**Background**

Contract sprayers and farms treat small, steep or wet fields that a tractor cannot enter. They need a battery-electric spraying drone that one person can carry on a pickup, unfold at the field edge and refill many times a day. We expect to build 20,000 a year.

**Goals**

- Carry 20 litres (20 kg) of liquid.
- Hover with a full tank for 0.12 h (about 7 minutes) on 6 kW.
- Spray at least 10 litres a minute, with drop size adjustable in flight from 50 to 500 µm.
- Sense obstacles ahead and behind, watch the ground, and show the pilot a forward view.
- Let gloved hands change the battery and take out the tank without tools.
- Report any arm that is not locked before take-off.

**Constraints**

- Mass with battery and empty tank: 32 kg at most.
- Rotors turning, it must stay within a 3.5 m square mat.
- Folded without tools, it must fit 1.25 m long, 0.9 m wide and 0.7 m high, standing on its own feet.
- The battery is 52.2 V nominal, to suit the customers' chargers.
- Pesticide, liquid fertiliser, dust and rain reach every outer face.
- A short circuit in one accessory must not stop the others or the rotors.
- The maker works in light metal and plastics. It cannot mould thick solid plastic sections free of voids, and it makes no fibre-composite parts itself.

**Design reasoning**

## What 20 litres asks of the rotors

Take-off mass is 32 + 20 = 52 kg. Each of four rotors then lifts 52 × 9.81 / 4 = 128 N; I design for 130 N in hover.

The 3.5 m mat allows large, slow rotors. With a radius of 686 mm, four discs cover 5.9 m². Ideal hover power is 128 N × 5.9 m/s of induced flow × 4 = 3.0 kW, so the 6 kW budget allows an overall efficiency of 50%.

| Choice | Taken | Alternative, and why it loses |
|---|---|---|
| Rotors | Four, 1.37 m across | Eight with the same disc area are 0.97 m each, and need twice the motors, arms and latches |
| Folding | Sideways, along the body | Downward, a 770 mm arm meets the ground from a hinge 345 mm up; upward, it stands over 1.1 m against a limit of 0.7 m |
| Spraying | Spinning discs | A pressure nozzle ties drop size to flow; a disc sets it by speed |
| Pumps | Centrifugal, driven by magnets through a closed shell | A shaft seal would run in abrasive chemicals |

## Two rotor heights, so that the arms pass each other

The rotors stand 1,750 mm apart across and 1,320 mm along. Front and rear discs therefore overlap by 52 mm in plan, so the rear pair runs 143 mm higher.

The same step serves folding. The side beams climb 11° toward the tail. The front arms fold back by 123° first; the rear arms then fold forward by 106° above them. Clips on the side beams hold the tubes.

Two extruded beams, 24 × 50 mm with 2 mm walls, join two cast crossbeams. The crossbeams are ribbed trays whose slanted ends carry the hinges.

## Holding an arm open

In hover the bending moment at the hinge is 130 N × 0.77 m = 100 N·m. At the sleeve's mouth, 85 mm out, it is 89 N·m. The 42 × 38 mm carbon tube has a section modulus of 2,400 mm³, which gives 37 MPa, or about 75 MPa at twice the thrust.

If the 8 mm pivot bolt alone carried the hinge moment, each cheek of the fork would see 100 / 0.0575 = 1.7 kN, or 35 MPa of shear. Milled stops share that load.

Rotor torque also tries to turn the arm about its fold: 18 N·m at peak. A sprung lever hooks a steel pin 68 mm to the side of the pivot, so it holds 265 N. Its slot leans by 12°, which is 8° from the hook's own path, so it takes up play and holds by friction above tan 8° = 0.14. Wet or greasy faces may fall below that, so a sliding catch also blocks the lever. An inductive switch sees the hook only when it is home.

One hinge design serves all four corners, upside down at two of them.

## Direct drive and thick blades

A 100 × 33 mm outrunner of 48 rpm/V turns at 2,500 rpm unloaded on 52.2 V. That suits the propeller without a gearbox. Hover takes 1,500 W per rotor at an estimated 1,500 rpm. With a tenth lost electrically, the torque is 1,350 / 157 = 8.6 N·m, against 9 N·m rated and 18 N·m peak.

Thrust passes from the bell to the shaft's head, then through a circlip and the lower 6002 bearing into the hub.

Each blade folds on a 10 mm shoulder bolt. At 2,200 rpm a 0.32 kg blade, with its centre taken at 0.3 m, pulls 0.32 × 0.3 × 230² = 5.1 kN. The root keeps about 280 mm² beside the bolt hole and the friction ring's groove: 18 MPa on average. Lift bends the root too, and the hole raises the stress, so its fatigue strength is to be worked out before release. The shank is 12.8 mm thick, too thick for one shot, so a spar of a third of the thickness is moulded first and the skin over it. The arm clips' jaws are 8 mm of solid TPU and must be cored.

## From tank to drops

The tank rests on three pegs that snap into ring load cells. They place, hold and weigh it. A tee under the low point feeds two pumps through a strainer, and the liquid runs on through a flow meter, the rear arms and a closed-at-rest valve to each disc pair.

At 11,000 rpm the impeller's 19 mm vane tips run at 22 m/s, worth about ½ρu² = 2.4 bar. Five litres a minute in a 6 mm bore runs at 2.9 m/s and loses roughly 0.25 bar over the 1.3 m arm hose.

The 74 mm lower disc reaches 46 m/s at its rim at 12,000 rpm. At full flow that takes 0.083 kg/s × 46² = 176 W, but its motor gives 100 W. Even at that speed the usual disc rule, 3.8/ω × √(σ/ρD), gives water drops of about 94 µm. The discs hang under the rear rotors, about 1.6 m apart and 180 mm above the ground.

## Current, cables and sensors

Fourteen pouch cells of 3.73 V and 15.5 Ah give 52.2 V and 809 Wh. Hover for 0.12 h takes 720 Wh, or 89%. It draws 115 A, 29 A per arm. The peak is 4 × 80 = 320 A; the cells allow 25 × 15.5 = 387 A for ten seconds. The battery's 300 A fuse must ride through that peak, which is to be tested.

Copper bars at both ends of the frame share the current, joined by leads inside the side beams. Power and data leads pass each hinge in a loop and run inside the arm tube; in the rear arms a hose goes with them. 
Without fuses of their own, a short in one arm's main leads could blow the 300 A battery fuse and stop every rotor. Each arm's plus lead therefore starts at a 100 A fuse bolted to the bar. It carries the arm's 80 A peak and has a third of the battery fuse's rating; that it clears first is to be tested. The lead also wears its own woven sleeve past the hinge and into the tube, to be proved by folding tests, as one lost rotor can bring the aircraft down.

Each pump has a 4 A fuse and each atomizer a 3 A one, behind their board's 10 A fuse. That the smaller clears first is to be tested, as the front board also feeds the flight controller.

Each group of low-voltage units has its own fuse and converter. Accessories that share a converter, such as the left lamp and the front stereo camera, would still stop together, so each has an electronic fuse as well. It holds a short to 1.2 times the accessory's own current, then cuts it off. The two spray valves come closest to the limit: 0.50 + 0.42 = 0.92 A from a 1 A converter, which leaves 0.08 A for the tail board's logic and the rear lock switches. If their draw, still to be added up, is more, the valves need a converter of their own.

There is no wired emergency stop, and the battery's button lies between the rotors. The pilot's remote control therefore has a guarded stop. Its command goes by radio and over the motors' data bus to the battery, which opens its switch. If the radio link or that bus fails, only the button remains, so a stop that needs neither must be added. The remote stop is to be tested.

Two radars, two stereo cameras and a tilting pilot camera cover the sensing. The rear radar hangs on a crossbar between the rear legs.

Motors, bearings, carbon tubes, cells, valves, load cells, antennas and sensor modules are bought.

## Pieces and how they are made

At 20,000 aircraft a year, dies and moulds pay.

| Pieces | Material | Process and what it asks |
|---|---|---|
| Crossbeams, hinge seats, sleeves, levers, motor and controller castings | aluminium A380 | Die cast; draft, even walls, stock on machined faces |
| Side beams, rails | aluminium 6063-T6 | Extruded and sawn; screw ports in the section |
| Leg hoops, lances | aluminium 6061-T6 | Tube bent soft, then aged |
| Motor shaft | stainless steel 303 | Turned and ground |
| Blades and spars | PA6-GF30 | Moulded in two shots |
| Nose and tail shells, radomes | ASA | Injection moulded |
| Tank | HDPE | Rotationally moulded, as blowing would thin its deep corners; 3.2 mm wall |
| Tee, volutes, discs | PP-GF30 | Injection moulded; port threads cut afterwards |
| Impellers, pump shells | PPS-GF40 | Injection moulded |
| Battery case | PC-ABS V0 | Injection moulded |
| Bus bars | copper | Sawn, tapped, insulated |
| Seals and gaskets | FKM, silicone, foam | Die cut from sheet |

## Building and servicing it

The frame comes first, with hinge seats, legs and load cells. Bus bars and boards follow, then the arms with their motors, the controllers and the shells. The tank goes in as a finished unit with its pumps. Propellers and battery come last.

In the field, the tank lifts out after one plug and two quick couplings are undone. The battery lifts by a bow handle past two detents, estimated at 40 N each. The strainer comes out with the drain cap.

## Check against the brief

| Target | Verdict |
|---|---|
| 20 litres | Tank sized for it; fill to be tested |
| 32 kg with battery | **Missed**: the pieces add up to about 36.2 kg, plus 1.1 kg of wire and hose. Bought carbon blades, for 2.6 kg of plastic ones, and lighter castings, beams, shells and pod guards must save 5.3 kg; what each gives, and costs in stiffness, is to be worked out |
| 0.12 h hover on 6 kW | **Missed** at that mass: 57 kg needs 6 × 1.1^1.5 = 6.9 kW, leaving about 6 minutes; the mass cut must restore it, and the 50% efficiency behind the 6 kW must be proved in hover |
| 10 l/min, 50 to 500 µm | Flow to be tested; **missed** at the fine end: the discs, their motors and fuses must be sized again |
| 3.5 m mat | Met: 3.12 × 2.69 m |
| Folded 1.25 × 0.9 × 0.7 m | Met: about 1.11 × 0.77 × 0.63 m |
| Tool-free folding, tank and battery | Met by design; glove use to be tested |
| Unlocked arm reported | One switch fitted per arm; the report to be tested |
| Obstacles, ground, pilot's view | Equipment fitted; coverage to be tested |
| 52.2 V | Met |
| Chemicals and rain | **Missed** at the battery, whose case still needs seals at its lid, plug and button. The rest is to be tested: the shells only shed spray, so boards are potted or cased |
| Accessory short | **Missed in part**: the low-voltage supplies are fused apart from the rotors, and accessories that share a converter are fused apart from each other; that the converter doesn't sag is to be tested. But the sensors share one data bus, so a short across it in one of them silences the rest, and the two side load cells share one supply. The bus needs isolating at each branch and the load cells' supply dividing; both circuits are to be worked out |

The extra mass also lifts hover torque to about 9.5 N·m, above the motor's rating until some liquid is sprayed. The mass cut brings it back only to 8.6 N·m, at an estimated speed, so it must be measured in hover; above 9 N·m, stronger, heavier motors are needed. The four rotor controllers also take their commands from one data bus, so a short in one arm's data pair can stop every rotor; this bus needs isolating at each branch too. Mass is the first thing to work on.

The model below doesn't have the changes that are still to be worked out. Mass, hover time, motor load, drop size, blade roots, arm clips, battery seals, the missing second stop and shorts on the data buses and the load cells' supply all hold up its release, as do the tests of the arm, pump and atomizer fuses, the arm leads' sleeves, the shared converters in a short and the remote stop.

design.py (build123d, millimetres) builds the pieces and their assembly, and ends with product, the parts list, where each made piece names the folder of its shop programs. Its other words: bodies: what moves as one, the first standing still; joins: how the copies of a body hold; joints: a tree, each at 0 in the pose drawn; stops: copies that meet at the end of a range; couples: gears, screws, belts and cables; springs: their two ends; order: each copy with the way it comes from, and how far; show: about six seconds of the product at work; carries: the load of its use; yearly: how many are made in a year; spec: the ratings, loads, sizes and flows of such a product; drives: what moves each axis; tools: tool points with their payload; balances: it walks, flies, swims or balances; harnesses: wires and cables with their ends, holds and runs, cut to length. Part 1 of 5:

FILE: design.py
"""Four-rotor crop sprayer with folding arms, a 20 litre tank and two rotary atomizers. The nose points to -y."""

import math
from collections import namedtuple
from functools import cache

from build123d import *


UP, DOWN, FORE, AFT, PORT, STARBOARD = (0, 0, 1), (0, 0, -1), (0, -1, 0), (0, 1, 0), (1, 0, 0), (-1, 0, 0)
BOTH = (1, -1)
CUT, KEEP = Mode.SUBTRACT, Mode.INTERSECT
DRAFT, STOCK = 1.5, 0.5
PITCH = {2: 0.4, 2.5: 0.45, 3: 0.5, 4: 0.7, 5: 0.8, 6: 1, 8: 1.25, 12: 1, 32: 2}  # ISO 261
Bore = namedtuple("Bore", "at along d depth tap thread ream", defaults=(0, 0, 0))


def tan(degrees):
    return math.tan(math.radians(degrees))


def way(bearing, tilt=0):
    """Unit vector at a bearing from +x, tilted up from level."""
    b, t = math.radians(bearing), math.radians(tilt)
    return Vector(math.cos(b) * math.cos(t), math.sin(b) * math.cos(t), math.sin(t))


def spot(at, along=UP, x=None):
    return Plane(origin=at, x_dir=x, z_dir=along).location


def point(frame, *at):
    return (frame * Pos(*at)).position


def heading(frame, along):
    return point(frame, *along) - frame.position


def corners(x, y):
    return [(i * x, j * y) for i in BOTH for j in BOTH]


def ring_of(radius, count, start=0):
    return [((way(start + 360 * k / count) * radius).X, (way(start + 360 * k / count) * radius).Y) for k in range(count)]


def tapped(at, along, size, thread, depth=None):
    return Bore(at, along, round(size - PITCH[size], 2), depth or thread + 3 * PITCH[size], size, thread)


def reamed(at, along, d, depth):
    return Bore(at, along, d - 0.2, depth, ream=d)


# ---- Rotors and arms. An arm's x runs outward from its hinge; in a hinge, y points to the side that it folds to.
ROTOR_X, ROTOR_Y = 875, 660
Arm = namedtuple("Arm", "name side end height length sweep rise cant fold spin clamp")
ARMS = [
    Arm("front left", 1, -1, 345, 770, 33, 0, 5, 123, -1, 2),
    Arm("front right", -1, -1, 345, 770, 33, 0, 5, 123, 1, 0),
    Arm("rear left", 1, 1, 488, 710, 20, 1.5, 0, 106, 1, 0),
    Arm("rear right", -1, 1, 488, 710, 20, 1.5, 0, 106, -1, 0),
]
TUBE_D, TUBE_WALL, TUBE_START, TUBE_SHORT = 42, 2, 14, 92
POD = [Pos(a.side * ROTOR_X, a.end * ROTOR_Y, a.height) * Rot(Z=90 - a.side * (90 - a.end * a.sweep)) * Rot(Y=-a.rise) for a in ARMS]
ROOT = [pod * Pos(-a.length, 0, 0) for a, pod in zip(ARMS, POD)]
UPRIGHT = [-a.side * a.end for a in ARMS]  # one hinge serves all corners: at two of them it lies upside down
HINGE = [root * Rot(X=90 - 90 * up - up * a.cant) for a, root, up in zip(ARMS, ROOT, UPRIGHT)]

# ---- Hinge and lock
PIVOT_Y, FORK_IN, FORK_OUT, FORK_DEEP, FORK_FLAT = 30, 26, 31.5, -22, -26.7
SEAT_BACK, SEAT_FLANGE, STOP_X, STOP_Y, STOP_HALF = -34, 7, 8.7, -9, 11
SEAT_ROWS, SEAT_DOWEL = (17, 55), (5, 12)
SEAT_SCREWS = [(y, z) for y in SEAT_ROWS for z in (16, -16)]
SLEEVE_D, SLEEVE_END, KNUCKLE_D, KNUCKLE_HALF, KEY_X, KEY_TOP = 50, 85, 19, 24.9, 68, 28
LOCK_PIN, LEVER_PIN, LEVER_LUG, LEVER_BACK, LEVER_END, LEVER_SWING = (-14, -38), (30, -35), 12, -50, 125, 13
SPRING_X, SPRING_FOOT, SPRING_D, SPRING_WIRE, SPRING_FITTED, SPRING_FREE = 58, -26, 8, 1, 21, 27
LOCK_SWITCH, HOOK_WEDGE, HOOK_RUN, LEVER_RIB = (-22.5, -35.5), 12, (9, -2.8), (14, 5)
REST_X, REST_POST = 10, -45.5  # the unlatched lever rests on this post, 4 degrees past its locked place
CATCH_X, CATCH_POST, CATCH_TRAVEL, CATCH_END, CATCH_NECK, CATCH_PLAY = 72, -36, 8, 88, (12, 6), 0.15
CATCH_SPRING_Y, CATCH_SPRING_D, CATCH_WIRE, CATCH_FITTED, CATCH_FREE = -43.8, 6, 0.6, 20, 26

# ---- Frame. A bulkhead's origin lies on the outer face of its crossbeam, level with the side beams; its -y points away from the tank.
SLOPE, BEAM_X, BEAM_Z, BEAM_W, BEAM_H, BEAM_WALL, BEAM_PORT = 11, 156, 376, 24, 50, 2, 19
FRONT_Y, REAR_Y, CROSS_WALL, CROSS_END_WALL, CROSS_DRAFT = -222, 404, 2.6, 7, 1
BEAM_RIBS, BEAM_PAD, BEAM_LAND, TRUNK_WAY = (BEAM_X - 14.5, BEAM_X + 14.5), 3, (5, 19), (17, 20)
FRAME = Pos(0, 0, BEAM_Z) * Rot(X=SLOPE)
BULKHEAD = [Pos(0, y, BEAM_Z + y * tan(SLOPE)) * Rot(Z=turn) for y, turn in ((FRONT_Y, 0), (REAR_Y, 180))]
CROSS_DEEP, CROSS_LOW, CROSS_HIGH = (60, 62), (-34, -46), (50, 48)
ROOF = [b * Pos(0, 0, z) * Rot(X=CROSS_DRAFT) for b, z in zip(BULKHEAD, CROSS_HIGH)]
SOLE = [b * Pos(0, 0, z) * Rot(X=-CROSS_DRAFT) for b, z in zip(BULKHEAD, CROSS_LOW)]
RAIL_X, RAIL_W, RAIL_TOP, RAIL_H, RAIL_PORT, RAIL_LENGTH = 112, 12, -7, 22, 6, (168, 122)
DECK = [b * Pos(0, 0, RAIL_TOP) for b in BULKHEAD]
CLIP_Y, CLIP_HALF, CLIP_SCREW, CLIP_FOOT, CLIP_WALL, CLIP_MOUTH = (-70, 205), 12, 18, 5, 8, 38.5
CLIP = [Pos(a.side * (BEAM_X + BEAM_W / 2), y := CLIP_Y[a.end > 0], BEAM_Z + y * tan(SLOPE)) * Rot(Z=90 - 90 * a.side) for a in ARMS]

# ---- Legs
LEG_D, LEG_WALL, FOOT_X, LEG_SPLAY = 22, 1.5, 215, 6
LEG_TOP_Y, LEG_RAKE, FOOT_R, SKID_R, SKID_Z = (-230, 402), (15, 25), (85, 70), 45, 87
SKID_Y = (-118, -28, 262, 352)
SOCKET_D, SOCKET_LONG, SOCKET_FLOOR, SOCKET_PIN, SOCKET_FLANGE, SOCKET_SCREWS = 30, 58, 16, 44, 6, (27, 50)
HOOP = [Pos(s * FOOT_X, 0, LEG_D / 2) * Rot(Y=-s * LEG_SPLAY) for s in BOTH]
BAR_D, BAR_WALL, BAR_DOWN, BAR_GAP = 18, 1.5, 158, 14
TEE_HALF, TEE_SCREWS = LEG_D / 2 + 2.6, [(19, 20), (19, -20), (40, 0)]

# ---- Motor pod; z = 0 on the arm's axis
BASE_PLAN = [(-180, 32), (-46, 32), (-22, 47), (22, 47), (47, 22)]
BASE_TOP, BASE_LOW, BASE_WALL, BASE_GAP, BASE_KEY = 24, -25, 2.4, 0.3, -138
BASE_SCREWS, POD_SCREWS = [(x, s * 26.5) for x in (-160, -108) for s in BOTH], [(0, s * 41) for s in BOTH]
SADDLES = [(-177, 4.4, 50), (-124, 4.4, 61), (-93, 6.4, 61)]
GUARD = [(38, 0, 56, 56), (8, 10, 72, 70), (-46, 10, 72, 70), (-73, 2, 43, 43), (-80, 0, 13, 13)]  # z, centre, half length, half width
GUARD_WALL, GUARD_SCREWS, GUARD_SCREW_Z, GUARD_BLEND, GUARD_BAND = 1.8, (-13, 13), -10, 14, (-27, 8, 0.8)  # the band's place, width and height
ESC_X, ESC_L, ESC_W, ESC_DEEP, ESC_FIN, GASKET, GASKET_FREE = -105, 150, 64, 17, 7, 0.8, 1
ESC_SCREWS, ESC_BOARD, ESC_BOARD_SCREWS = corners(69, 26.5), (126, 54), corners(58, 22)
ESC = Pos(ESC_X, 0, BASE_LOW - GASKET)
ESC_BOARD_Z, PHASE_X, PHASE_Y, PHASE_SLOT = -12.5, -35, (-13, -6, 1), (15, 26)
ESC_DRAIN_D, ESC_DRAIN_SILL = 5, 0.1  # a drain in each end wall, just over the resin
BEACON_X, BEACON, BEACON_STEM, ESC_FIN_PITCH = -60, (12, 36, 3.2), (3, 10), 7.25
STEM_D, STEM_TOP, STEM_LOW, STEM_KEY = 25, -28, -62, -52
VALVE_X, VALVE_SCREW = 30, 11

# ---- Motor
STATOR_D, STATOR_H, STATOR_Z, TOWER_D, HUB_D, HUB_TOP = 100, 33, 44, 40, 94, 78
HUB_SCREWS, BEARING_Z = ring_of(36, 4, 45), (29, 69)
BEARING, BEARING_SEAT = (15, 32, 9), 31.98  # 6002-2RS with C3 clearance in an N7 seat
WAVE_WASHER, STATOR_KEY = (20, 15.3, 1.5), (3, 1.2)  # the washer preloads both bearings and takes up 0.5 either way
BELL_D, MAGNET_LOW, BELL_LOW, BELL_TOP, COVER_D, COVER_TOP = 108, 41, 84, 88, 132, 94
COVER_SCREWS = ring_of(46, 4, 45)

# ---- Propeller
CLAMP_Z, CLAMP_T, CLAMP_L, CLAMP_W, BLADE_PIVOT, ROOT_T, ROOT_R, SHIM = 94.5, 6, 96, 34, 32, 12.8, 17, 1
CLAMP_SCREWS, BLADE_SWING, ROOT_END = corners(12, 8), [0, 190], 22
BOLT_D, BOLT_LENGTH, BOLT_PILOT, BOLT_BOSS = 10, 25, 4, (16, 11)  # the shoulder is carried in both clamps
ROOT_PLAY, RING_GROOVE, FRICTION_RING = 0.2, (28.4, 16.6, 2.2), (27, 18, 3)  # the rubber ring is squeezed by a fifth
BLADE_Z = CLAMP_Z + CLAMP_T + SHIM + ROOT_T / 2
# from the pivot, leading edge, trailing edge, thickness, thickness at the edges, pitch
# The sections are solid, with their mass well forward: the blade holds its pitch to 3500 rpm, and the motor turns it at 2200 at most.
BLADE = [(20, 15.5, -15.5, 12.4, 11, 0), (45, 17, -22, 12.8, 6, 5), (85, 26, -38, 12, 2, 16), (135, 34, -54, 11, 1, 18), (200, 37, -61, 10, 1, 16), (290, 35, -56, 8.5, 1, 13),
         (380, 31, -49, 7, 1, 11), (470, 26, -41, 5.5, 1, 9.5), (550, 21, -34, 4, 1, 8.5), (610, 16, -29, 3, 1, 7.5), (654, 7, -24, 2, 1, 7)]
# It is moulded in two shots, so that its thick shank has no voids: a spar, the middle third of each section, and then the skin
SPAR_ENDS, SPAR_COVER, SPAR_PIPS = (0.92, 0.93, 0.74, 0.68, 0.66, 0.62, 0.56, 0.46, 0.32), 2.5, (4, 6, 7)  # share of each chord; skin at the edges; stations that pips centre in the mould
PROP = [pod * Rot(Z=a.clamp) for a, pod in zip(ARMS, POD)]

# ---- Lance and atomizer; the atomizer's z = 0 is the joint of its housing and base
LANCE_KNEE, LANCE_OFFSET, LANCE_ANGLE, LANCE_R, LANCE_END, LANCE_WALL = -128, -66, 40, 56, -244, 1.5
ATOMIZER = Pos(LANCE_OFFSET, 0, -290)
ATOMIZER_D, ATOMIZER_H, DISC_D, FEED_X, SKIRT_Z = 50, 66, 74, 31, -8.2
DUCT_D, DUCT_Z, NOZZLE_X, DISC_EYE, SPINNER_D, SPINNER_H = 4.92, -4.2, 8.5, 25.4, 28, 36
ATOMIZER_SCREWS, SPINNER_SCREWS = ring_of(19, 3, 60), ring_of(9, 2, 90)

# ---- Nose. A facet is a point on it, and the bearing and tilt of its outward normal; facets off the middle are mirrored.
SHELL, SEAM, NOSE_FLOOR, HATCH_LOW = 2.2, 326, 289, 264
NOSE_SIDES = [((196, 0, SEAM), 0), ((196, -340, SEAM), -15), ((140, -418, SEAM), -72), ((0, -189, SEAM), 90)]
SNOUT_SIDES = [((46, -472, SEAM), -42), ((0, -472, SEAM), -90), ((0, -205, SEAM), 90), ((125, 0, SEAM), 0)]
NOSE_TOP = [((0, -195, 433), -90, 74), ((170, -195, 433), -3, 30)]
SNOUT_TOP = [((0, -272, 470), -90, 66), ((0, 0, 469), 90, 90), ((58, -272, 470), -19, 30), ((0, -240, 469), 90, 35)]
NOSE_UNDER = [((0, 0, NOSE_FLOOR), 90, -90), ((140, -418, 316), -72, -35), ((196, 0, 316), 0, -35), ((196, -340, 316), -15, -35)]
SNOUT_UNDER = [((0, 0, NOSE_FLOOR + 3), 90, -90), ((0, -472, 319), -90, -42), ((46, -472, 319), -42, -42)]
HATCH = [((0, 0, HATCH_LOW), 90, -90), ((150, 0, NOSE_FLOOR), 0, -30), ((0, -394, NOSE_FLOOR), -90, -25), ((0, -228, NOSE_FLOOR), 90, -8), ((150, -360, NOSE_FLOOR), -45, -30)]
HATCH_SCREWS = [(s * 126, y) for s in BOTH for y in (-244, -356)]
WELL_D, NOSE_SCREWS = 12, [(s * x, y, z) for s in BOTH for x, y, z in ((160, -325, 378), (92, -404, 354))]
FLOOR_Y = (-162, -100)  # where the lower shells are screwed to the rails
FLOOR_SCREWS = [[tuple(point(deck, s * RAIL_X, y, -RAIL_H)) for s in BOTH] for deck, y in zip(DECK, FLOOR_Y)]
ROOF_SCREWS = [(s * 128, 13) for s in BOTH]
HINGE_NOTCH = (150, -304)
EYE_X, EYE_Y, EYE_Z, EYE_D, EYE_DEEP, LENS_D = 58, -464, 343, 24, 23, 12
STEREO_Y, STEREO_SCREW, STEREO_TOP = -427, 52, 368
LAMP_X, LAMP_Y, LAMP_Z, LAMP_W, LAMP_H, LAMP_DEEP, LAMP_PITCH = 160, -394, 330, 34, 74, 21, 36
LAMP = [Pos(s * LAMP_X, LAMP_Y, SEAM) * Rot(X=88) * Pos(0, LAMP_Z - SEAM, 0) for s in BOTH]
LAMP_SCREWS = [(-8.5, 3), (8.5, 3)]
LAMP_HOLES = [(0, 17, 9), *[(x, y, 3.4) for x, y in LAMP_SCREWS]]
VENT_L, VENT_W, VENT_AT = 72, 22, (-368, 405)
RADAR_Y, RADAR_Z, RADAR_D, RADAR_BASE_D, RADAR_BASE_H, RADOME_H = -408, 386, 77, 80, 71, 91
RADAR_SCREWS, CORE_SCREWS = ring_of(29, 3, 90), ring_of(25, 2)
CHIN_Y, CHIN_W, CHIN_TOP, CHIN_LOW = -423, 50, 314, 262
CAMERA = Pos(0, -416, 233)
YOKE_X, YOKE_W, YOKE_T, YOKE_SCREWS, CHIN_SCREWS = -42, 32, 3, (-12, 6), [(s * 11, CHIN_Y - 10) for s in BOTH]
TILT_D, TILT_FACE, TILT_SCREWS, CAMERA_SIZE, CAMERA_END, CAMERA_LENS, TILT_HOLE = 36, -18, ring_of(10, 2), 40, 28, 10, (-58, -403)

# ---- Tail
TAIL_SEAM, TAIL_TOP, TAIL_LOW, TAIL_END = 462, 540, 418, 548
TAIL_SIDES = [((178, 0, TAIL_SEAM), 0), ((178, 505, TAIL_SEAM), 40), ((0, TAIL_END, TAIL_SEAM), 90), ((0, 372, TAIL_SEAM), -90)]
TAIL_ABOVE = [((0, 0, TAIL_TOP), 90, 90), ((0, 480, TAIL_TOP), 90, 65), ((164, 0, TAIL_TOP), 0, 35)]
TAIL_UNDER = [((0, 0, TAIL_LOW), 90, -90), ((178, 0, 448), 0, -45), ((0, TAIL_END, 436), 90, -35)]
TAIL_SCREWS, TAIL_NOTCH = [(s * x, y, z) for s in BOTH for x, y, z in ((132, 494, 516), (90, 534, 498))], (140, 482)
RTK_X, RTK_Y, RTK_D, RTK_H = 136, 456, 38, 42
RADAR_NOTCH = (-24, 34)

# ---- Tank: its z = 0 is the underside of its shoulder, square to the side beams, and y = 0 the parting through its neck
CELL_H, CELL_SCREW, CELL_Y, CELL_WAY = 18, 19, 150, 35  # load cells
LOAD_CELL = [ROOF[0] * Pos(0, 54, 0), *[FRAME * Pos(s * BEAM_X, CELL_Y, BEAM_H / 2) * Rot(Z=90) for s in BOTH]]
TANK = Pos(0, -30, 412) * Rot(X=SLOPE)
TANK_WALL, TANK_R, TANK_HALF, BELLY_HALF = 3.2, 14, 190, 139
SUMP_AT, KEEL_Z, KEEL_RISE = (0, -62, -62), -65, 10
TANK_TOP = [((TANK_HALF, 0, 0), 1.5, 0), ((TANK_HALF, 0, 0), -1.5, 0), ((0, 0, 157), 90, 80), ((0, 0, 157), -90, 72), ((0, -157, 0), -90, SLOPE),
            ((0, 272, 0), 90, -SLOPE), ((186, -126, 0), -62, 9), ((184, 240, 0), 45, -8), ((TANK_HALF, 0, 116), 8, 42), ((TANK_HALF, 0, 116), -4, 42),
            ((TANK_HALF, 0, 24), 1.5, -40), ((TANK_HALF, 0, 24), -1.5, -40), ((0, 250, 113), 90, 45),
            (point(TANK.inverse() * LOAD_CELL[0], 0, 0, CELL_H), -90, SLOPE - CROSS_DRAFT - 90), (point(TANK.inverse() * LOAD_CELL[1], 0, 0, CELL_H), 90, -89)]
TANK_BELLY = [((BELLY_HALF, 0, 0), 1.5, -4), ((BELLY_HALF, 0, 0), -1.5, -4), ((0, -128, 0), -90, SLOPE), ((0, 205, 0), 90, -25), ((0, 0, 70), 90, 90),
              (SUMP_AT, -90, -87), ((0, 0, KEEL_Z), 90, KEEL_RISE - 90)]
SCOOP_HALF, NECK_X, NECK_D, NECK_TOP, CAP_D, CAP_H = 78, 90, 92, 200, 106, 24
LABEL, LABEL_AT, LABEL_DEEP = (36, 46), (-127, -53), 1.2  # a sunk panel on the front slope
NECK_PIN, CAP_TURN = (6, 6), 26  # diameter, and depth under the rim
CAP_SEAL, CAP_SEAL_FREE, CAP_VENT, CAP_CROWN, CAP_BORE = 3.4, 5, 28, 3, NECK_D + 1
CAP = TANK * Pos(NECK_X, 0, NECK_TOP + CAP_SEAL)
SUMP = TANK * Pos(SUMP_AT) * Rot(X=-3)
METER = TANK * Pos(0, 0, KEEL_Z) * Rot(X=KEEL_RISE) * Pos(0, 105, 0)
GAUGE = TANK * Pos(0, 0, KEEL_Z) * Rot(X=KEEL_RISE) * Pos(0, 28, 0)

# ---- Pumps
PORT_D, PORT_THREAD, PUMP_Z, TEE_END, SEAL_T, STUD_H = 32, 10, -40, 32, 1.6, 12
TEE_BORE, OUTLET_SCREW, OUTLET_FLANGE, OUTLET_GLAND, GAUGE_BOSS = 24, 26, 3.5, (36.7, 4), 10  # the gland takes an O-ring 32 x 3
PUMP = [SUMP * Pos(s * (TEE_END + SEAL_T), 0, PUMP_Z) * Rot(Y=s * 90) for s in BOTH]
PUMP_D, VOLUTE_TOP, PUMP_FACE, PUMP_MOTOR_D, PUMP_MOTOR_L, OUTLET_Z = 52, 38, 76, 48, 23, 28.4
PUMP_EAR = 20
PUMP_SCREWS, PUMP_MOTOR_SCREWS, STRAP_X, STRAP_Y, METER_SCREW = ring_of(31, 4, PUMP_EAR), ring_of(16, 4, 45), 96, 36, 48

# ---- Battery: z = 0 on the roof of the rear crossbeam
BATTERY = ROOF[1] * Pos(0, 112, 0) * Rot(Z=180)
PACK_L, PACK_W, PACK_LOW, PACK_RIM, PACK_TOP, PACK_WALL = 261, 88, -112, 22, 37.5, 2.5
POUCH, POUCH_PITCH, POUCHES, PACK_BOARD_Z = (16, 78, 127), 18, 14, 26  # foam fills the pitch, and lets each cell swell by a twelfth
HEAD_W, HEAD_END, HEAD_EAR = 112, 92, (60.5, 62)
PACK_SCREWS, PACK_BOARD_SCREWS, SOCKET_Y, SOCKET_SCREW = [*corners(134.6, 30), *[(s * HEAD_EAR[0], HEAD_EAR[1]) for s in BOTH]], [(s * 46, 76) for s in BOTH], 72, 48
GUIDE_SCREWS, GUIDE_T = [(s * 24, -72) for s in BOTH], 3

# ---- Electrics, on the decks that the rails form
BUS_Y, BUS_L, BUS_W, BUS_T, BUS_Z, BUS_STUDS = (-18, -46), 140, 16, 5, 5, (-62, -30, -8, 8, 30, 62)
BUS_SCREW, CARRIER_BOSS, TIE_POST = 46, 4, (92, -32, 17)
CARRIER_SCREWS = [(s * RAIL_X, y) for s in BOTH for y in (-22, -56)]
CASE_Y, CASE_L, CASE_W, CASE_H, CASE_WALL, LID_T = -116, 208, 100, 14, 2, 3.5
CASE = DECK[0] * Pos(0, CASE_Y, 0)
CASE_VENT_D, MEMBRANE = 8, (19, 0.3)  # the sealed case and its barometer breathe through the floor
CASE_SCREWS, LID_SCREWS = [(s * RAIL_X, y) for s in BOTH for y in (-36, 0, 36)], corners(99, 45)
MAIN_BOARD, MAIN_BOARD_Z, MAIN_BOARD_SCREWS, BOARD_T = (186, 92), 6, [*corners(88, 20), (0, 20), (31.5, -22), (-31.5, -22)], 1.6
MODULE_X, MODULE_L, MODULE_W, MODULE_H, MODULE_SCREWS = (-63, 0, 63), 60, 86, 14, corners(25, 38)
MODULE = [CASE * Pos(x, 0, CASE_H + GASKET + LID_T) for x in MODULE_X]
MODULE_BOARD, MODULE_BOARD_Z, MODULE_BOARD_SCREWS = (50, 62), 0, corners(21, 27)
HUB_Y, HUB_BOARD, HUB_BOARD_Z, HUB_BOARD_SCREWS = -94, (236, 52), 4, corners(RAIL_X, 18)
STACK_Y, LEAD_HOLE, POTTING = -19, 3.6, 3  # the resin stands this high over a board; the sockets are masked while it is poured

# ---- Sockets of the boards, J1 onward, with the net on each pin. A supply with a suffix has a converter or an electronic fuse of its own
Socket = namedtuple("Socket", "kind x y nets")
MOTOR_BUS, SENSOR_BUS = "MCAN_H MCAN_L", "SCAN_H SCAN_L"
MAIN_SOCKETS = {
    "feed": Socket("XT30", 8, 35, "GND +52V"),
    "tank": Socket("Micro-Fit", -38, 35, f"PUMP_L GND PWM_L TACH_L PUMP_R GND PWM_R TACH_R +12V_METER GND {SENSOR_BUS} +12V_GAUGE GND LEVEL -"),
    "trunk": Socket("GH", 46, 35, f"{MOTOR_BUS} {SENSOR_BUS} GND"),
    "load cell": Socket("GH", 28, 35, "EXC GND CELL_P CELL_N"),
    "belly eyes": Socket("GH", -10, 35, f"+12V_BELLY GND {SENSOR_BUS}"),
    "radar": Socket("GH", 10, -35, f"+12V_RADAR GND {SENSOR_BUS}"),
    "eyes": Socket("GH", 40, -35, f"+12V_EYES GND {SENSOR_BUS}"),
    "gimbal": Socket("GH", -52, -35, f"+12V_GIMBAL GND {SENSOR_BUS}"),
    "camera": Socket("GH", -38, -35, "+5V_CAMERA GND USB_P USB_N"),
}
TAIL_SOCKETS = {
    "feed": Socket("XT30", 0, 17, "GND +52V"),
    "trunk": Socket("GH", -46, 18, f"{MOTOR_BUS} {SENSOR_BUS} GND"),
    "battery": Socket("GH", -24, 18, f"{MOTOR_BUS}"),
    "radar": Socket("GH", 24, 18, f"+12V_RADAR GND {SENSOR_BUS}"),
}
for s, side in zip(BOTH, "LR"):
    MAIN_SOCKETS |= {f"arm {side}": Socket("GH", s * 80, 35, MOTOR_BUS), f"lock {side}": Socket("GH", s * 66, 35, f"+5V_LOCK_{side} GND LOCK_{side}"), f"lamp {side}": Socket("GH", s * 78, -35, f"+12V_LAMP_{side} LAMPS")}
    TAIL_SOCKETS |= {f"arm {side}": Socket("PH", -s * 90, 0, f"{MOTOR_BUS} DISC_{side} GND PWM_{side} TACH_{side} +12V_VALVE_{side} VALVE_{side}"),
                     f"lock {side}": Socket("GH", -s * 98, -18, f"+5V_LOCK_{side} GND LOCK_{side}"), f"load cell {side}": Socket("GH", -s * 72, 18, f"EXC GND CELL_{side}P CELL_{side}N")}
ESC_POWER_X, ESC_PHASE_X, ESC_PHASE_PITCH, POWER_SOCKET_H, PHASE_SOCKET_H = 36, 49, 16, 12, 9
ESC_POWER, ESC_PHASES, ESC_SIGNAL = [(ESC_POWER_X, s * 5.5) for s in BOTH], [(ESC_PHASE_X, k * ESC_PHASE_PITCH) for k in (-1, 0, 1)], Socket("GH", 58, 8, MOTOR_BUS)


# ======== Features that the pieces share; each acts on the part that is being built


def peg(at, d, length, along=UP, draft=0, mode=Mode.ADD):
    """A round boss or hole that starts at d and narrows by the draft."""
    plane, tip = Plane(origin=at, z_dir=along), d / 2 - length * tan(draft)
    add(Solid.make_cone(d / 2, tip, length, plane) if draft else Solid.make_cylinder(d / 2, length, plane), mode=mode)


def block(xs, ys, zs, mode=Mode.ADD):
    add(Solid.make_box(*(abs(b - a) for a, b in (xs, ys, zs)), Plane((min(xs), min(ys), min(zs)))), mode=mode)


def outline(points, r=0, inset=0):
    """A polygon with rounded corners, drawn in by inset."""
    points = [Vector(*p) for p in points]
    if sum(a.cross(b).Z for a, b in zip(points, points[1:] + points[:1])) < 0:
        points.reverse()
    bends = []
    for before, at, after in zip(points[-1:] + points, points, points[1:] + points[:1]):
        come, go = (at - before).normalized(), (after - at).normalized()
        at += Vector(UP).cross(come + go) * (inset / (1 + come.dot(go)))
        turn = math.atan2(come.cross(go).Z, come.dot(go))
        radius = max(r - math.copysign(1, turn) * inset, 0.3) if r else 0
        run = radius * math.tan(abs(turn) / 2)
        bends.append((at - come * run, at + (go - come).normalized() * (math.hypot(radius, run) - radius), at + go * run))
    edges = []
    for bend, following in zip(bends, bends[1:] + bends[:1]):
        edges += [Edge.make_three_point_arc(*bend)] if r else []
        edges.append(Edge.make_line(bend[2], following[0]))
    return Wire(edges)


def prism(points, start, end, r=0, draft=DRAFT, inset=0, on=Plane.XY, mode=Mode.ADD):
    """An extrusion from start to end along the plane's normal, which narrows by the draft."""
    wires = [on.offset(z) * outline(points, r, inset + abs(z - start) * tan(draft)) for z in (start, end)]
    add(Solid.make_loft(wires, ruled=True) if draft else Solid.extrude(Face(wires[0]), on.z_dir * (end - start)), mode=mode)


def pad(length, width, start, end, at=(0, 0), **how):
    prism([(at[0] + i * length / 2, at[1] + j * width / 2) for i, j in ((-1, -1), (1, -1), (1, 1), (-1, 1))], start, end, **how)


def gusset(on, start, end, high, thick=3.4):
    """A drafted rib along the plane's x, which falls from high at its start to 1 mm at its end."""
    up = math.copysign(1, high)
    with BuildPart() as rib:
        pad(end - start, thick, -up, high, ((start + end) / 2, 0), on=on)
        split(bisect_by=Plane(origin=point(on.location, end, 0, up), z_dir=heading(on.location, (abs(high), 0, up * (end - start)))), keep=Keep.BOTTOM)
    add(rib.part)


def revolved(profile, at):
    return Solid.revolve(Face(Wire.make_polygon([(r, 0, z) for r, z in profile])), 360, Axis.Z).move(at)


def turned(profile, at=Location(), mode=Mode.ADD):
    """A revolve of (radius, z) points."""
    add(revolved(profile, at), mode=mode)


def pilot(at, depth, along=UP, d=2.4):
    """A moulded hole for a thread-forming screw."""
    peg(at, d, depth, along, 0.6, CUT)


def boss(at, length, along=UP, mode=Mode.ADD):
    """A cored boss for a 2.9 mm thread-forming screw, from its free end."""
    grow = length * tan(0.6)
    turned([(1.2, 0), (3.1, 0), (3.1 + grow, length), (1.2 - grow, length)], spot(at, along), mode)


def drilled(holes):
    """Drilled, tapped and reamed holes, each with the drill's point."""
    bits = []
    for h in holes:
        r, mouth = (h.ream or h.d) / 2, (h.tap or h.ream or h.d) / 2
        step = [(mouth, h.thread), (r, h.thread)] if h.tap else []
        bits.append(revolved([(0, -1.5), (mouth, -1.5), *step, (r, h.depth), (0, h.depth + 0.6 * r)], spot(h.at, h.along)))
    add(bits, mode=CUT)


def cornered(length, width, corner):
    """A rectangle with a square taken out of each corner."""
    quarter = [(length / 2, width / 2 - corner), (length / 2 - corner, width / 2 - corner), (length / 2 - corner, width / 2)]
    return [(i * x, j * y) for i, j in ((1, 1), (-1, 1), (-1, -1), (1, -1)) for x, y in quarter[::i * j]]


def mirrored(half):
    return [*half, *[(x, -y) for x, y in reversed(half) if y]]


def faceted(facets, r, wall=0):
    """A convex body trimmed to its facets and their mirror images, all edges rounded; with wall, the room inside it."""
    with BuildPart() as core:
        Box(1500, 1500, 1500)
        for at, bearing, tilt in facets:
            for s in BOTH if abs(way(bearing, tilt).X) > 1e-6 else (1,):
                at, normal = Vector(at), way(90 - s * (90 - bearing), tilt)
                split(bisect_by=Plane(origin=Vector(s * at.X, at.Y, at.Z) - normal * r, z_dir=normal), keep=Keep.BOTTOM)
    return core.part.solid().offset_3d([], r - wall, kind=Kind.ARC)


def creases(body, least=30):
    """The body's sharp edges."""
    normals = {}
    for face in body.faces():
        for edge in face.edges():
            normals.setdefault(edge, []).append(face.normal_at(edge @ 0.5))
    return [edge for edge, (a, *b) in normals.items() if b and a.get_angle(b[0]) > least]


def bent_line(path, radii):
    """Straight lines through the path's corners, bent to the radii."""
    edges, last = [], path[0]
    for before, at, after, r in zip(path, path[1:], path[2:], radii):
        come, go = (at - before).normalized(), (after - at).normalized()
        run = r * tan(come.get_angle(go) / 2)
        edges += [Edge.make_line(last, at - come * run), Edge.make_tangent_arc(at - come * run, come, last := at + go * run)]
    return Wire([*edges, Edge.make_line(last, path[-1])])


def bent_tube(path, radii, d, wall):
    with BuildSketch(Plane(origin=path[0], z_dir=path[1] - path[0])) as section:
        Circle(d / 2)
        Circle(d / 2 - wall, mode=CUT)
    sweep(section.sketch, bent_line(path, radii))


ACROSS = Plane(origin=(0, 0, 0), x_dir=PORT, z_dir=FORE)  # a sketch in x, z whose normal is -y


# ======== The skin: outer bodies from which shells and covers are cut; with wall, the room inside


@cache
def nose_body(side, wall=0):
    """The nose above (1) or below (-1) its seam; it runs on past the seam."""
    deck, snout = (NOSE_TOP, SNOUT_TOP) if side > 0 else (NOSE_UNDER, SNOUT_UNDER)
    with BuildPart() as body:
        for sides, facets, past in ((NOSE_SIDES, deck, 20), (SNOUT_SIDES, snout, 16)):
            add(faceted([*[(at, bearing, 2 * side) for at, bearing in sides], *facets, ((0, 0, SEAM - past * side), 90, -90 * side)], 7, wall))
        for s in BOTH:
            pad(80, 80, SEAM - 30 * side, SEAM + 80 * side, (s * (LAMP_X - LAMP_W / 2 + 38), LAMP_Y - 40), r=3, draft=-2, inset=30 * tan(2) - wall, mode=CUT)
        if side > 0:
            peg((0, RADAR_Y, RADAR_Z - wall), RADAR_BASE_D + 1 + 2 * wall, 90, draft=-3, mode=CUT)
        else:
            pad(CHIN_W + 2, CHIN_W + 2, CHIN_TOP + wall, CHIN_LOW, (0, CHIN_Y), r=7, draft=-2, inset=-wall, mode=CUT)
    return body.part


@cache
def hatch_body(wall=0):
    return faceted([*HATCH, ((0, 0, NOSE_FLOOR + 20), 90, 90)], 7, wall)


@cache
def tail_body(side, wall=0):
    facets = TAIL_ABOVE if side > 0 else TAIL_UNDER
    with BuildPart() as body:
        add(faceted([*[(at, bearing, 2 * side) for at, bearing in TAIL_SIDES], *facets, ((0, 0, TAIL_SEAM - 20 * side), 90, -90 * side)], 8, wall))
        if side > 0:
            pad(HEAD_W + 10, 80, TAIL_SEAM - 30, TAIL_TOP + 5, (0, 350), r=6, draft=-2, inset=-wall, mode=CUT)  # bay for the battery's head
    return body.part


@cache
def tank_body(neck=NECK_TOP, wall=0):
    scoop = [((0, -36, 124), 90, -83), ((0, -36, 124), 90, -30), ((SCOOP_HALF, -36, 124), -6, -35), ((0, 0, 220), 90, 90), ((0, -240, 0), -90, 0)]
    r, foot = NECK_D / 2 - wall, NECK_TOP - CAP_H
    with BuildPart() as body:
        add(faceted(TANK_TOP, TANK_R, wall))
        add(faceted(scoop, 6, -wall), mode=CUT)
        fillet(creases(body.part, 5), 6 - wall)
        add(faceted(TANK_BELLY, TANK_R, wall))
        fillet(creases(body.part), 4 + wall)
        turned([(0, 100), (r + 3, 100), (r + 3, foot - 8), (r, foot), (r, neck), (0, neck)], Pos(NECK_X, 0, 0))
        fillet([edge for edge in creases(body.part) if edge.center().Z < foot], 4 + wall)
        slope = Plane(origin=TANK_TOP[3][0], x_dir=PORT, z_dir=way(*TANK_TOP[3][1:])).offset(-wall)
        pad(*LABEL, -LABEL_DEEP, 0.2, LABEL_AT, r=3, draft=-74, on=slope, mode=CUT)
        d, high, draft = (6.8, 1.1, 70) if wall else (NECK_PIN[0], 4, 0)  # bayonet pins, with a dimple behind each
        for s in BOTH:
            peg((NECK_X, s * (r - 0.5), NECK_TOP - NECK_PIN[1]), d, high, (0, s, 0), draft)
    return body.part


@cache
def guard_body(wall=0):
    """The rounded pod guard: a cone, a barrel and a shallow bowl."""
    lift = (0, -0.3, 0.4, 1, 1)
    narrow = (1.2, 1, 1, 0.4, 0)
    rows = [(z + wall * up, x, a - wall * k, b - wall * k) for (z, x, a, b), up, k in zip(GUARD, lift, narrow)]
    body = Solid.make_loft([Wire([Edge.make_ellipse(a + 0.01, b, Plane((x, 0, z), x_dir=STARBOARD))]) for z, x, a, b in rows], ruled=True)
    return body.fillet(GUARD_BLEND - wall, [edge for edge in body.edges().sort_by(Axis.Z) if edge.is_closed][1:-1])


def blade_line(row, hand, share, side=0):
    """A point of a blade's section, at a share of its chord from the leading edge, on its upper face (1), its mean line (0) or its lower face (-1)."""
    x, lead, trail, thick, edge, pitch = row
    y = lead + (trail - lead) * share
    camber = min(x / 135, 1) ** 2 * 0.03 * (lead - trail) * 4 * share * (1 - share)
    depth = edge + (thick - edge) * 3.5 * math.sqrt(share) * (1 - share) ** 2
    return Vector(x, hand * y, y * tan(pitch) + camber + side * depth / 2)


def blade_sections(spar):
    """Each station, with the shares of its chord at which the blade or its spar begins and ends."""
    return [(row, SPAR_COVER / (row[1] - row[2]), end) for row, end in zip(BLADE, SPAR_ENDS)] if spar else [(row, 0, 1) for row in BLADE]


@cache
def blade_body(hand, spar=False):
    wires = []
    for row, start, end in blade_sections(spar):
        top, low = ([blade_line(row, hand, start + (end - start) * share, side / 3 if spar else side) for share in (0, 0.05, 0.17, 0.35, 0.56, 0.78, 1)] for side in BOTH)
        curves = [Edge.make_spline(points, parameters=list(range(7))) for points in (top, low[::-1])]
        wires.append(Wire([curves[0], Edge.make_line(top[-1], low[-1]), curves[1], Edge.make_line(low[0], top[0])]))
    return Solid.make_loft(wires, ruled=spar)


def leg_top(end, side):
    """Where a leg's axis meets the sole of its crossbeam: z runs down the leg, and -y toward the crossbeam's middle."""
    hoop, sole = HOOP[side < 0], Plane(SOLE[end])
    down = heading(hoop, way(180 * end - 90, LEG_RAKE[end] - 90))
    at = Axis(point(hoop, 0, LEG_TOP_Y[end], 0), heading(hoop, UP)).intersect(sole)
    return spot(at, down, sole.z_dir.cross(down))


LEG_TOP = [[leg_top(end, side) for side in BOTH] for end in (0, 1)]


def hoop_path():
    tops = [point(HOOP[0].inverse() * pair[0], 0, 0, SOCKET_FLOOR) for pair in LEG_TOP]
    feet = [Vector(0, top.Y + s * top.Z * tan(rake), 0) for top, s, rake in zip(tops, (-1, 1), LEG_RAKE)]
    skid = [Vector(0, y, high * (SKID_Z - LEG_D / 2)) for y, high in zip(SKID_Y, (0, 1, 1, 0))]
    return [tops[0], feet[0], *skid, feet[1], tops[1]], [FOOT_R[0], *[SKID_R] * 4, FOOT_R[1]]


def lance_path():
    lower = LANCE_KNEE + LANCE_OFFSET / tan(LANCE_ANGLE)
    return [Vector(0, 0, STEM_TOP), Vector(0, 0, LANCE_KNEE), Vector(LANCE_OFFSET, 0, lower), Vector(LANCE_OFFSET, 0, LANCE_END)], [LANCE_R] * 2


def vent_place(side):
    """On the flank of the snout, along its ridge."""
    (x, y, z), bearing, tilt = SNOUT_TOP[2]
    normal = way(bearing, tilt)
    x -= (normal.Y * (VENT_AT[0] - y) + normal.Z * (VENT_AT[1] - z)) / normal.X
    normal = way(90 - side * (90 - bearing), tilt)
    return spot((side * x, *VENT_AT), normal, normal.cross(way(*SNOUT_TOP[0][1:])))


VENT = [vent_place(side) for side in BOTH]


# ======== Frame


def beam_ports(end):
    """In a bulkhead: where each screw of the side beams bears, and the way it points."""
    along = way(90, SLOPE * BOTH[end])
    return [(Vector(x, 0, z / along.Y) - along * (BEAM_PAD + 2), along) for x, z in corners(BEAM_X, BEAM_PORT)]


def socket_screws(end, side):
    """Where the screws of a leg socket meet the sole."""
    top, up = LEG_TOP[end][side < 0], heading(SOLE[end], UP)
    return [top.position + up.cross(heading(top, PORT)) * reach for reach in SOCKET_SCREWS]


def roof_screws(end):
    carried = [point(ROOF[0].inverse() * LOAD_CELL[0], s * CELL_SCREW, 0, 0) if end == 0 else point(ROOF[1].inverse() * BATTERY, s * SOCKET_SCREW, SOCKET_Y, 0) for s in BOTH]
    return [*ROOF_SCREWS, *[(p.X, p.Y) for p in carried]]


def crossbeam_holes(end):
    local = BULKHEAD[end].inverse()
    seats = [tapped(point(local * h, SEAT_BACK, y, z), heading(local * h, STARBOARD), 6, 9, 9.5) for h in HINGE[2 * end:2 * end + 2] for y, z in SEAT_SCREWS]
    seats += [reamed(point(local * h, SEAT_BACK, y, 0), heading(local * h, STARBOARD), SEAT_DOWEL[0], CROSS_END_WALL + 1) for h in HINGE[2 * end:2 * end + 2] for y in SEAT_ROWS]
    legs = [tapped(point(local, *at), heading(local * SOLE[end], UP), 5, 10, 11) for side in BOTH for at in socket_screws(end, side)]
    beams = [Bore(at, along, 5.5, 9) for at, along in beam_ports(end)]
    return seats + legs + beams + [tapped(point(local * ROOF[end], x, y, 0), heading(local * ROOF[end], DOWN), 4, 9, 10) for x, y in roof_screws(end)]


@cache
def crossbeam_body(end, wall=0, end_wall=0):
    low, high = CROSS_LOW[end], CROSS_HIGH[end]
    with BuildPart() as body:
        pad(600, high - low, -wall, -CROSS_DEEP[end] - wall, (0, (low + high) / 2), draft=-CROSS_DRAFT, inset=wall, on=ACROSS)
        for hinge in HINGE[2 * end:2 * end + 2]:
            seat = BULKHEAD[end].inverse() * hinge
            split(bisect_by=Plane(origin=point(seat, SEAT_BACK - end_wall, 0, 0), z_dir=heading(seat, PORT)), keep=Keep.BOTTOM)
        fillet([e for e in body.edges() if e.center().Y < CROSS_DEEP[end] - 1], 1.5)
    return body.part


def crossbeam(end, cast=False):
    """A ribbed tray, open toward the tank, whose slanted ends carry the hinge seats."""
    low, high, deep = CROSS_LOW[end], CROSS_HIGH[end], CROSS_DEEP[end]
    with BuildPart() as rims:  # flared pockets that centre the side beams' ends
        for s in BOTH:
            middle = (s * BEAM_X, BOTH[end] * CROSS_WALL * tan(SLOPE))
            pad(BEAM_W + 7, BEAM_H + 8, 0, -CROSS_WALL - 4, middle, r=4, on=ACROSS)
            pad(BEAM_W + 0.2, BEAM_H / way(SLOPE).X + 0.2, -CROSS_WALL, -CROSS_WALL - 4, middle, r=3, draft=-SLOPE - 2, on=ACROSS, mode=CUT)
    with BuildPart() as room:
        add(crossbeam_body(end, CROSS_WALL, CROSS_END_WALL))
        add(rims.part, mode=CUT)
        for s in BOTH:
            for x in (30, 95):
                pad(3, 140, 0, -26, (s * x, 0), draft=1, on=ACROSS, mode=CUT)  # ribs
            for x in BEAM_RIBS[:2 - end]:
                pad(4, 140, 0, -46, (s * x, 0), draft=1, on=ACROSS, mode=CUT)
            pad(44, 15, 0, -deep - 5, (s * 169, low), r=2, draft=1, on=ACROSS, mode=CUT)  # stock for the leg screws
        for x, y in roof_screws(end):
            pad(12, 13, 0, -deep - 5, (x, high), r=3, draft=1, on=ACROSS, mode=CUT)
    with BuildPart() as piece:
        add(crossbeam_body(end))
        add(room.part, mode=CUT)
        for s in BOTH:
            pad(36, 58, -1, BEAM_PAD, (s * BEAM_X, 0), r=4, draft=5, on=ACROSS)
        for at, along in beam_ports(end):
            with BuildPart():
                peg((at.X, 1, at.Z), 13, 8, FORE, 6)
                split(bisect_by=Plane(origin=at, z_dir=along))
        for s in BOTH:
            pad(*TRUNK_WAY, -CROSS_WALL, BEAM_PAD + 1, (s * BEAM_X, 0), r=5, draft=-DRAFT, on=ACROSS, mode=CUT)  # cable way into the side beam
            if end:
                peg((s * BEAM_X, -1, CELL_WAY), 9, 5, AFT, mode=CUT)
            for z in BOTH:
                peg((s * RAIL_X, -1, RAIL_TOP - RAIL_H / 2 + z * RAIL_PORT), 4.5, 5, AFT, mode=CUT)
        if not cast:
            drilled(crossbeam_holes(end))
    return piece.part


def make_front_crossbeam(cast=False):
    return crossbeam(0, cast)


def make_rear_crossbeam(cast=False):
    return crossbeam(1, cast)


BEAM_ENDS = [y / way(0, SLOPE).X for y in (FRONT_Y + CROSS_WALL, REAR_Y - CROSS_WALL)]
BEAM = [FRAME * Pos(s * BEAM_X, 0, 0) for s in BOTH]


def beam_holes():
    local = BEAM[0].inverse()
    sides = [point(local * clip, 0, s * CLIP_SCREW, 0) for clip in CLIP[::2] for s in BOTH] + [point(local * BATTERY, BEAM_X + BEAM_W / 2, y, z) for y, z in GUIDE_SCREWS]
    ports = [tapped((0, y + s * BEAM_PORT * tan(SLOPE), s * BEAM_PORT), along, 5, 18) for y, along in zip(BEAM_ENDS, (AFT, FORE)) for s in BOTH]
    return ports + [tapped(at, STARBOARD, 4, BEAM_W + 2) for at in sides] + [tapped((0, CELL_Y + s * CELL_SCREW, BEAM_H / 2), DOWN, 4, 13) for s in BOTH]


def beam_section():
    with BuildSketch() as section:
        RectangleRounded(BEAM_W, BEAM_H, 3)
        RectangleRounded(BEAM_W - 2 * BEAM_WALL, BEAM_H - 2 * BEAM_WALL, 1, mode=CUT)
        with GridLocations(BEAM_W - BEAM_LAND[0], 0, 2, 1):
            RectangleRounded(*BEAM_LAND, 1)  # stock for the side screws
        with Locations((0, BEAM_PORT), (0, -BEAM_PORT)):
            RectangleRounded(9, 9.5, 1)  # screw ports
            Circle(2.1, mode=CUT)
    return section.sketch


def make_side_beam():
    with BuildPart() as piece:
        extrude(ACROSS * beam_section(), 500, both=True)
        for y, keep in zip(BEAM_ENDS, (Keep.TOP, Keep.BOTTOM)):
            split(bisect_by=Plane(origin=(0, y, 0), z_dir=way(90, -SLOPE)), keep=keep)
        drilled(beam_holes())
    return piece.part


def make_trunk_grommet():
    """z = 0 on the crossbeam's pad; its bore is narrower than the side beam's."""
    deep = -BEAM_PAD - CROSS_WALL
    with BuildPart() as piece:
        pad(*TRUNK_WAY, deep, 0, r=5, draft=-DRAFT)
        pad(*TRUNK_WAY, 0, 1.5, r=5, inset=-1.5)
        pad(*TRUNK_WAY, deep, 1.5, r=5, draft=-6, inset=1.7, mode=CUT)
    return piece.part


def rail_section():
    with BuildSketch() as section:
        RectangleRounded(RAIL_W, RAIL_H, 1.5)
        RectangleRounded(7, 3.4, 1, mode=CUT)
        with Locations((0, RAIL_PORT), (0, -RAIL_PORT)):
            Circle(1.65, mode=CUT)
    return section.sketch


def rail_holes(end):
    carried = [y + (CASE_Y, HUB_Y)[end] for x, y in (CASE_SCREWS, HUB_BOARD_SCREWS)[end] if x > 0] + [y for x, y in CARRIER_SCREWS if x > 0]
    across = [tapped((0, y, s * RAIL_H / 2), (0, 0, -s), 3, 10.6, 11.4) for s, row in zip(BOTH, (carried, [FLOOR_Y[end]])) for y in row]
    return across + [tapped((0, 0, s * RAIL_PORT), FORE, 4, 11) for s in BOTH]


def rail(end):
    with BuildPart() as piece:
        extrude(ACROSS * rail_section(), RAIL_LENGTH[end])
        drilled(rail_holes(end))
    return piece.part


def make_nose_rail():
    return rail(0)


def make_tail_rail():
    return rail(1)


def clip_jaw(k):
    folded = CLIP[k].inverse() * HINGE[k] * Pos(0, PIVOT_Y, 0) * Rot(Z=ARMS[k].fold) * Pos(0, -PIVOT_Y, 0)
    return Axis(folded.position, heading(folded, PORT)).intersect(Plane.XZ)


def arm_clip(k):
    """A stem from the side beam to a jaw, 70 Shore D, that snaps over the folded tube."""
    jaw = clip_jaw(k)
    stem = [(1, -15), (jaw.X - 12, jaw.Z - 12), (jaw.X - 12, jaw.Z + 12), (1, 15)]
    with BuildPart() as piece:
        for s in BOTH:
            prism(stem, 0, s * (CLIP_HALF - 1), on=ACROSS)
            prism(stem, s * CLIP_HALF, s * 1.4, r=4, inset=3, on=ACROSS, mode=CUT)
            pad(2 * CLIP_FOOT + 0.5, 34, 0, s * (CLIP_SCREW + 7), r=1.5, draft=1, on=ACROSS)
            peg(jaw, TUBE_D + 2 * CLIP_WALL, CLIP_HALF, (0, s, 0), DRAFT)
        for s in BOTH:
            peg(jaw, TUBE_D + 0.2, CLIP_HALF + 1, (0, s, 0), -6, CUT)
            prism([(jaw.X + x, jaw.Z + z) for x, z in mirrored([(0, CLIP_MOUTH / 2), (13, CLIP_MOUTH / 2), (33, 29)])], 0, s * (CLIP_HALF + 1), draft=-6, on=ACROSS, mode=CUT)
            peg((-1, s * CLIP_SCREW, 0), 4.5, 8, PORT, mode=CUT)
            peg(jaw + Vector(0, 0, s * (TUBE_D / 2 + CLIP_WALL - 1)), 5.4, 1.1, (0, 0, s))  # flat for the gate
        split(bisect_by=Plane.YZ)
    return piece.part


def make_front_arm_clip():
    return arm_clip(0)


def make_rear_arm_clip():
    return arm_clip(2)


# ======== Landing gear


def socket_sole(end):
    """In a leg socket: the plane that lies on the crossbeam, its normal pointing away from it."""
    return Plane(origin=(0, 0, 0), x_dir=PORT, z_dir=heading(LEG_TOP[end][0].inverse() * SOLE[end], DOWN))


def socket_holes(end):
    down = socket_sole(end).z_dir
    flange = [Bore(point(LEG_TOP[end][0].inverse(), *at), down, 5.5, SOCKET_FLANGE + 1) for at in socket_screws(end, 1)]
    return [Bore((0, 0, SOCKET_LONG), DOWN, LEG_D + 0.3, SOCKET_LONG - SOCKET_FLOOR - 0.1), Bore((SOCKET_D / 2, 0, SOCKET_PIN), STARBOARD, 4.2, SOCKET_D), *flange]


def leg_socket(end, cast):
    sole = socket_sole(end)
    far = socket_holes(end)[-1].at
    with BuildPart() as ribs:
        for s in BOTH:
            pad(5.2, -far.Y, -30, 40, (s * 7.4, far.Y / 2 - 2), draft=1)
        split(bisect_by=Plane(origin=far + sole.z_dir * (SOCKET_FLANGE + 2), z_dir=sole.z_dir.rotate(Axis.X, 20)), keep=Keep.BOTTOM)
    with BuildPart() as piece:
        prism([(-19, 19), (19, 19), (19, -14), (11, far.Y - 11), (-11, far.Y - 11), (-19, -14)], -35, 25, r=9)
        split(bisect_by=sole.offset(SOCKET_FLANGE), keep=Keep.BOTTOM)
        add(ribs.part)
        peg((0, 0, -12), SOCKET_D + 2 * (SOCKET_PIN + 8.5) * tan(1), SOCKET_LONG + 12, draft=1)
        split(bisect_by=sole)
        peg((0, 0, SOCKET_LONG), LEG_D - 0.6, SOCKET_LONG + 12, DOWN, 1.2, CUT)
        if not cast:
            drilled(socket_holes(end))
    return piece.part


def make_front_leg_socket(cast=False):
    return leg_socket(0, cast)


def make_rear_leg_socket(cast=False):
    return leg_socket(1, cast)


def hoop_holes(side):
    tops = [HOOP[side < 0].inverse() * pair[side < 0] for pair in LEG_TOP]
    return [Bore(point(top, LEG_D / 2, 0, SOCKET_PIN), heading(top, STARBOARD), 4.2, LEG_D + 1) for top in tops]


def leg_hoop(side):
    with BuildPart() as piece:
        bent_tube(*hoop_path(), LEG_D, LEG_WALL)
        drilled(hoop_holes(side))
    return piece.part


def make_left_leg_hoop():
    return leg_hoop(1)


def make_right_leg_hoop():
    return leg_hoop(-1)


# Each tee lies on a rear leg: x along the crossbar, y up the leg
TEE = [spot(point(top, 0, 0, BAR_DOWN), heading(top, UP).cross(Vector(-s, 0, 0)), (-s, 0, 0)) for top, s in zip(LEG_TOP[1], BOTH)]
BAR_HALF, TEE_LEG = TEE[0].position.X, heading(TEE[0].inverse() * LEG_TOP[1][0], DOWN)

BAR = TEE[1] * Pos(BAR_HALF, 0, 0)
HANGER, HANGER_DROP, HANGER_T, HANGER_HUB = BAR * Pos(-4, 0, 0) * Rot(Y=-90), 54, 3.5, 18
RADAR = [Pos(0, RADAR_Y, RADAR_Z), HANGER * Pos(0, -HANGER_DROP, 0) * Rot(Y=180)]
BAR_HOLES = [Bore((x, 0, BAR_D / 2), DOWN, 4.2, BAR_D + 1) for x in (TEE_SCREWS[2][0] - BAR_HALF, -4 - HANGER_HUB + 6, BAR_HALF - TEE_SCREWS[2][0])]
HANGER_HOLES = [Bore((12.5, 0, HANGER_HUB - 6), STARBOARD, 4.2, 26)]


def make_crossbar():
    with BuildPart() as piece:
        with BuildSketch(Plane.YZ):
            Circle(BAR_D / 2)
            Circle(BAR_D / 2 - BAR_WALL, mode=CUT)
        extrude(amount=BAR_HALF - BAR_GAP, both=True)
        drilled(BAR_HOLES)
    return piece.part


def tee_half(side):
    with BuildPart() as piece:
        turned([(0, -29), (TEE_HALF, -28), (TEE_HALF, 28), (0, 29)], spot((0, 0, 0), TEE_LEG, (0, 0, -side)))
        turned([(0, 0), (BAR_D / 2 + 2.6, 0), (BAR_D / 2 + 2.6, 48), (0, 49)], spot((0, 0, 0), PORT, (0, 0, -side)))
        prism(mirrored([(4, 26), (22, 26), (38, 6)]), 0, side * 3, r=4)
        for (x, y), high in zip(TEE_SCREWS, (4, 4, TEE_HALF) if side > 0 else (10, 10, 20)):
            peg((x, y, 0), 9, high, (0, 0, side), DRAFT)
            pilot((x, y, 0), high + 1, (0, 0, side), 4.3 if side > 0 else 3)
        peg(TEE_LEG * -35, LEG_D, 70, TEE_LEG, mode=CUT)
        peg((0, 0, 0), BAR_D, 55, PORT, mode=CUT)
        split(bisect_by=Plane(origin=(0, 0, side * 0.2), z_dir=(0, 0, side)))
    return piece.part


def make_tee_cap():
    return tee_half(1)


def make_tee_body():
    return tee_half(-1)


def make_radar_hanger(cast=False):
    with BuildPart() as piece:
        prism([(-12, 0), (12, 0), (38, -HANGER_DROP + 6), (34, -HANGER_DROP - 24), (-34, -HANGER_DROP - 24), (-38, -HANGER_DROP + 6)], 0, HANGER_T, r=6)
        peg((0, 0, 0), 25.3, HANGER_HUB, draft=1)
        for s in BOTH:
            gusset(Plane.XY.offset(HANGER_T).rotated((0, 0, s * 17 - 90)), 10, 64, HANGER_HUB - HANGER_T - 1)
        peg((0, 0, 0), BAR_D + 0.1, HANGER_HUB, draft=-0.8, mode=CUT)
        peg((0, -HANGER_DROP, 0), 18, HANGER_T, draft=-2, mode=CUT)
        for x, y in RADAR_SCREWS:
            peg((x, y - HANGER_DROP, 0), 3.4, HANGER_T, draft=-2, mode=CUT)
        if not cast:
            drilled(HANGER_HOLES)
    return piece.part


# ======== Hinge, lock and arm

SEAT_HOLES = [reamed((0, PIVOT_Y, FORK_OUT), DOWN, 8.05, 2 * FORK_OUT + 3)._replace(d=7.8), reamed((*LOCK_PIN, FORK_OUT), DOWN, 8, 2 * FORK_OUT + 3),
              tapped((*LOCK_SWITCH, FORK_OUT), DOWN, 5, 9), *[Bore((SEAT_BACK, y, 0), PORT, SEAT_DOWEL[0] - 0.2, SEAT_FLANGE + 2, ream=SEAT_DOWEL[0] + 0.03) for y in SEAT_ROWS]]


def make_hinge_seat(cast=False):
    """A fork on a flange. Its cheeks are milled, and so are the lands on their front edges that stop the open arm."""
    plan = [(SEAT_BACK, -48), (5, -47), (STOP_X + STOCK, -30), (STOP_X + STOCK, 12), (13, 22), (13, 37), (3, 44), (SEAT_BACK + 4, 58), (SEAT_BACK, 58.5)]
    with BuildPart() as piece:
        for s in BOTH:
            pad(130, 8.4, SEAT_BACK, 14, (5, s * (FORK_IN + FORK_OUT) / 2), draft=1.2, on=Plane.YZ)
        prism(plan, -40, 40, draft=0, mode=KEEP)
        fillet([e for e in piece.edges().filter_by(Axis.Z) if e.center().X > -10], 7)
        pad(62, 64, SEAT_BACK, SEAT_BACK + SEAT_FLANGE, (35, 0), r=4, draft=3, on=Plane.YZ)
        for y, z in SEAT_SCREWS:
            peg((SEAT_BACK, y, z), 6.4, SEAT_FLANGE, PORT, -2, CUT)
        if not cast:
            block((FORK_DEEP, 20), (-60, 70), (-FORK_IN, FORK_IN), CUT)
            for s in BOTH:
                block((FORK_FLAT, 20), (-60, 70), (s * FORK_OUT, s * 40), CUT)
            block((STOP_X, 20), (STOP_Y - STOP_HALF, STOP_Y + STOP_HALF), (-40, 40), CUT)
            drilled(SEAT_HOLES)
    return piece.part


SLEEVE_BORE = TUBE_D + 0.2
SLEEVE_HOLES = [reamed((0, PIVOT_Y, KNUCKLE_HALF), DOWN, 10, 2 * KNUCKLE_HALF + 3), reamed((*LEVER_PIN, LEVER_LUG), DOWN, 6, 2 * LEVER_LUG + 3),
                Bore((SPRING_X, SPRING_FOOT - 2, 0), AFT, SPRING_D + 0.5, 1.85), *[tapped((KEY_X, 0, s * KEY_TOP), (0, 0, -s), 4, 9) for s in BOTH]]


def sleeve_cores():
    """The tube's seat with its lead-in, and the bell mouth that the cables sweep in."""
    return [revolved([(0, TUBE_START), (18.2, TUBE_START), (18.2, TUBE_START + 0.5), (19.4, TUBE_START + 0.5), (20.7, SLEEVE_END - 2.5), (22.2, SLEEVE_END), (22.2, 130), (0, 130)], Rot(Y=90)),
            revolved([(0, -50), (22, -50), (20.5, 9), (18.2, TUBE_START - 1.5), (18.2, TUBE_START), (0, TUBE_START)], Rot(Y=90))]
